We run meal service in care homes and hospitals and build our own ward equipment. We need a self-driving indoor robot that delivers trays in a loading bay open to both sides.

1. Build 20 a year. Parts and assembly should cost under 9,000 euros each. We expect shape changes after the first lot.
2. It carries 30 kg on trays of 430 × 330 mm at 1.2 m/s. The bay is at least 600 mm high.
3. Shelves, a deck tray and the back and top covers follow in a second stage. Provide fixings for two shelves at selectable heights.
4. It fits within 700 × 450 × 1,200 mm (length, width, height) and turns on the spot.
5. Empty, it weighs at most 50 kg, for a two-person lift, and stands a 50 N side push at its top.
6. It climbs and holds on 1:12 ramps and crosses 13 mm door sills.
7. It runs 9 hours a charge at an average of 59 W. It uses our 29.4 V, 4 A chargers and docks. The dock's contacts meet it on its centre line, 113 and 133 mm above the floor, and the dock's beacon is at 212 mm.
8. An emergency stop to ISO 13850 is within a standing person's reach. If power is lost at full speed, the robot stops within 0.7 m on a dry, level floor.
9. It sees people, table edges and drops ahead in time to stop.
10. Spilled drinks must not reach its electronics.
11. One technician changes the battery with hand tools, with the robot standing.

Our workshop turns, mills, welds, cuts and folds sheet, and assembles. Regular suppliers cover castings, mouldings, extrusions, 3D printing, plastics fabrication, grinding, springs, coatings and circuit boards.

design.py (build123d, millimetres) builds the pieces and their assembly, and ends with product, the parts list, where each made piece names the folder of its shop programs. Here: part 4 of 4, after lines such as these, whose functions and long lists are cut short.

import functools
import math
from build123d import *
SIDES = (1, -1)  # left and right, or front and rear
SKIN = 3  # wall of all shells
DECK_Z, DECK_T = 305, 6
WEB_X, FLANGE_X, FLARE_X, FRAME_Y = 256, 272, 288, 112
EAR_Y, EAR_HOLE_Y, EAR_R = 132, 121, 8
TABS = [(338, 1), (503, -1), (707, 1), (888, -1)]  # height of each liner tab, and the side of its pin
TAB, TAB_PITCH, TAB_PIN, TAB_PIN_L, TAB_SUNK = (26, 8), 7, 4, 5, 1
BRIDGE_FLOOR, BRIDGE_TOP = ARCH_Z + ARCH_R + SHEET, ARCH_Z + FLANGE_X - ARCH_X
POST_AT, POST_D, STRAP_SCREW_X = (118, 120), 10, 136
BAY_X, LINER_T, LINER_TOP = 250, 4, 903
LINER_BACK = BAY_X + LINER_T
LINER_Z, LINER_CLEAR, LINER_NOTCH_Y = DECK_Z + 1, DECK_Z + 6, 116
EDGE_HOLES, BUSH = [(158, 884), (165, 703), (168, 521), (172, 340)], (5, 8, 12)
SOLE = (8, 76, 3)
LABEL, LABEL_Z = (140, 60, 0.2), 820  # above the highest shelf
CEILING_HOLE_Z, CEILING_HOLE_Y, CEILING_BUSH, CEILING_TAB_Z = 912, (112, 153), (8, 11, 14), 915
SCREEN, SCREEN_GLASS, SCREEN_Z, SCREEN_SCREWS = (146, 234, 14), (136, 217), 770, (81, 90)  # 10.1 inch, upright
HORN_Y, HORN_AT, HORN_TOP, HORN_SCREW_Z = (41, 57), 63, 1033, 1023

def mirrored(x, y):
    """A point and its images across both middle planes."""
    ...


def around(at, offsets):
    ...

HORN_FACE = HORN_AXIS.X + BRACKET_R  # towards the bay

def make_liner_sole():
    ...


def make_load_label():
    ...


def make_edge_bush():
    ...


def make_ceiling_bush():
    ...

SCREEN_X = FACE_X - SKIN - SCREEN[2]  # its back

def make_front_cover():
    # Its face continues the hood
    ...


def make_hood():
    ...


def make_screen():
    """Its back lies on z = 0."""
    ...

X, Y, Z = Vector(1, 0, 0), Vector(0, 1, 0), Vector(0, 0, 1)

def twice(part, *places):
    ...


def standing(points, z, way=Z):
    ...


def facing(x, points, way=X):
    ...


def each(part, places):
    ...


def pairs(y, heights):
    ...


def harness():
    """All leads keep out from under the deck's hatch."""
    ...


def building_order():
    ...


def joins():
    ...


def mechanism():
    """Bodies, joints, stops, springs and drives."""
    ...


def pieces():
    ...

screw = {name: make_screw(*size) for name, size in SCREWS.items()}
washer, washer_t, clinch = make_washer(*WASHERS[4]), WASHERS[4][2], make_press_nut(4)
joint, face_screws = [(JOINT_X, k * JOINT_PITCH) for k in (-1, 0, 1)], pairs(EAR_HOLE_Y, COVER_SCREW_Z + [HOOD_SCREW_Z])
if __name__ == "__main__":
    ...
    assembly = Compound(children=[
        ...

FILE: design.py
        *twice(make_liner_sole(), *[Pos(LINER_BACK, s * (LINER_NOTCH_Y + SOLE[1] / 2), LINER_Z) for s in SIDES]),  # Liner sole
        *twice(make_load_label(), Plane((BAY_X, 0, LABEL_Z), x_dir=-Y, z_dir=-X).location),  # Load label
        *twice(make_edge_bush(), *facing(LINER_BACK, [(s * y, z) for y, z in EDGE_HOLES for s in SIDES])),  # Edge bush
        *twice(make_ceiling_bush(), *facing(LINER_BACK, pairs(CEILING_HOLE_Y[1], [CEILING_HOLE_Z]))),  # Ceiling bush
        *twice(screw["Tapping screw"], *facing(FLANGE_X, pairs(EAR_HOLE_Y, [z - pin * TAB_PITCH for z, pin in TABS]))),  # Tapping screw
        *twice(screw["Tapping screw"], *facing(FLANGE_X, pairs(EAR_HOLE_Y, [CEILING_TAB_Z]))),  # Tapping screw
        *each(screw["Tapping screw"], standing([(POST_AT[0], s * POST_AT[1]) for s in SIDES], BRIDGE_TOP)),  # Tapping screw
        *each(screw["Tapping screw"], facing(HORN_FACE, pairs(sum(HORN_Y) / 2, [HORN_SCREW_Z]), -X)),  # Tapping screw
        *each(screw["Tapping screw"], facing(SCREEN_X, around((0, SCREEN_Z), mirrored(*SCREEN_SCREWS)), -X)),  # Tapping screw
        make_front_cover(),  # Front cover-1
        make_hood(),  # Hood-1
        Plane((SCREEN_X, 0, SCREEN_Z), x_dir=Y, z_dir=X).location * make_screen(),  # Screen-1
        *each(washer, facing(FLANGE_X + SKIN, face_screws)),  # Face washer
        *each(screw["Face screw"], facing(FLANGE_X + SKIN + washer_t, face_screws)),  # Face screw
    ])

    product = {
        "name": "Tray-delivery robot with an open arch",
        "yearly": 20,
        "pieces": pieces(),
        **mechanism(),
        "joins": joins(),
        "rolls": {"along": [1, 0, 0], "wheels": [["left wheel", "Tyre-1"], ["right wheel", "Tyre-2"]] + [[f"castor wheel {n}", f"Castor wheel-{n}"] for n in range(1, 9)]},
        "tools": [{"on": "Deck-1", "at": [0, 0, DECK_Z], "payload_kg": 30}],
        "carries": [{"on": ["Deck-1"], "newtons": 300}],  # the load of all levels lies on the deck, as no shelves are fitted
        # Rails. The battery's two 4 mm2 leads go to the fuse block; all returns meet on its negative bus, which a 4 mm2 lead bonds to the chassis.
        #   25.9 V, 30 A: 30 A fuse, contactor, motor driver; 4 mm2 leads.
        #   25.9 V, 3.5 A: 5 A fuse, one pole of the main switch, power board; it feeds the contactor's coil, both brakes and, by a self-resetting fuse of 0.35 A, the light strip.
        #   12 V, 3.5 A: power board to the computer, whose USB ports feed both scanners, three depth cameras and the screen, and whose amplifier drives the speakers.
        #   5 V, 0.5 A: power board to the control board (3.3 V on it) and the dock receiver. The driver gives 5 V to encoders and Hall sensors.
        #   29.4 V, 4 A: dock contacts or charging socket, each sensed ahead of its diode on the power board, then the 7.5 A fuse at the battery's end of the lead.
        # Each motor has a cable of 3 x 1.5 mm2 (15 A peak) and five Hall wires and an encoder cable, both through its axle to the driver, and a brake cable to the power board.
        # The control board commands the driver by CAN and talks to the computer by USB. Cables of several cores are drawn as one lead, and their plugs are not drawn
        # Stop button: one contact carries the current of the contactor's coil and of both brakes, so the drives are cut and the springs brake at once, with no timer or program between.
        # The other contact tells the control board. The driver wakes disabled, so releasing the button starts nothing.
        # Once they have opened, the brakes are held at 10 V, 2 W each. Their only feed is the stop button's contact, and their only return is the control board's switch.
        # To push the robot, the key switch, which is fed from that contact too, blocks the contactor's coil in hardware, as a charger in the socket does, and asks the control board to open the brakes.
        # That refuses on a slope over 2 degrees and closes them above 0.5 m/s; the stop button, the main switch and the watchdog close them whatever the key does. Dead, it is pushed against its brakes with 100 N.
        "cables": harness(),
        "order": building_order(),  # cables are laid and plugged as their units go in
        "show": [{"move": {"roll": 500}, "seconds": 2.2}, {"light": True, "seconds": 1}, {"move": {f"castor {k}": 180 for k in range(1, 5)}, "seconds": 0.8}, {"move": {"roll": 0}, "seconds": 2.2}],
        "spec": {"grams": 38000, "volts": 25.9, "watts": 59, "run_hours": 9},
    }
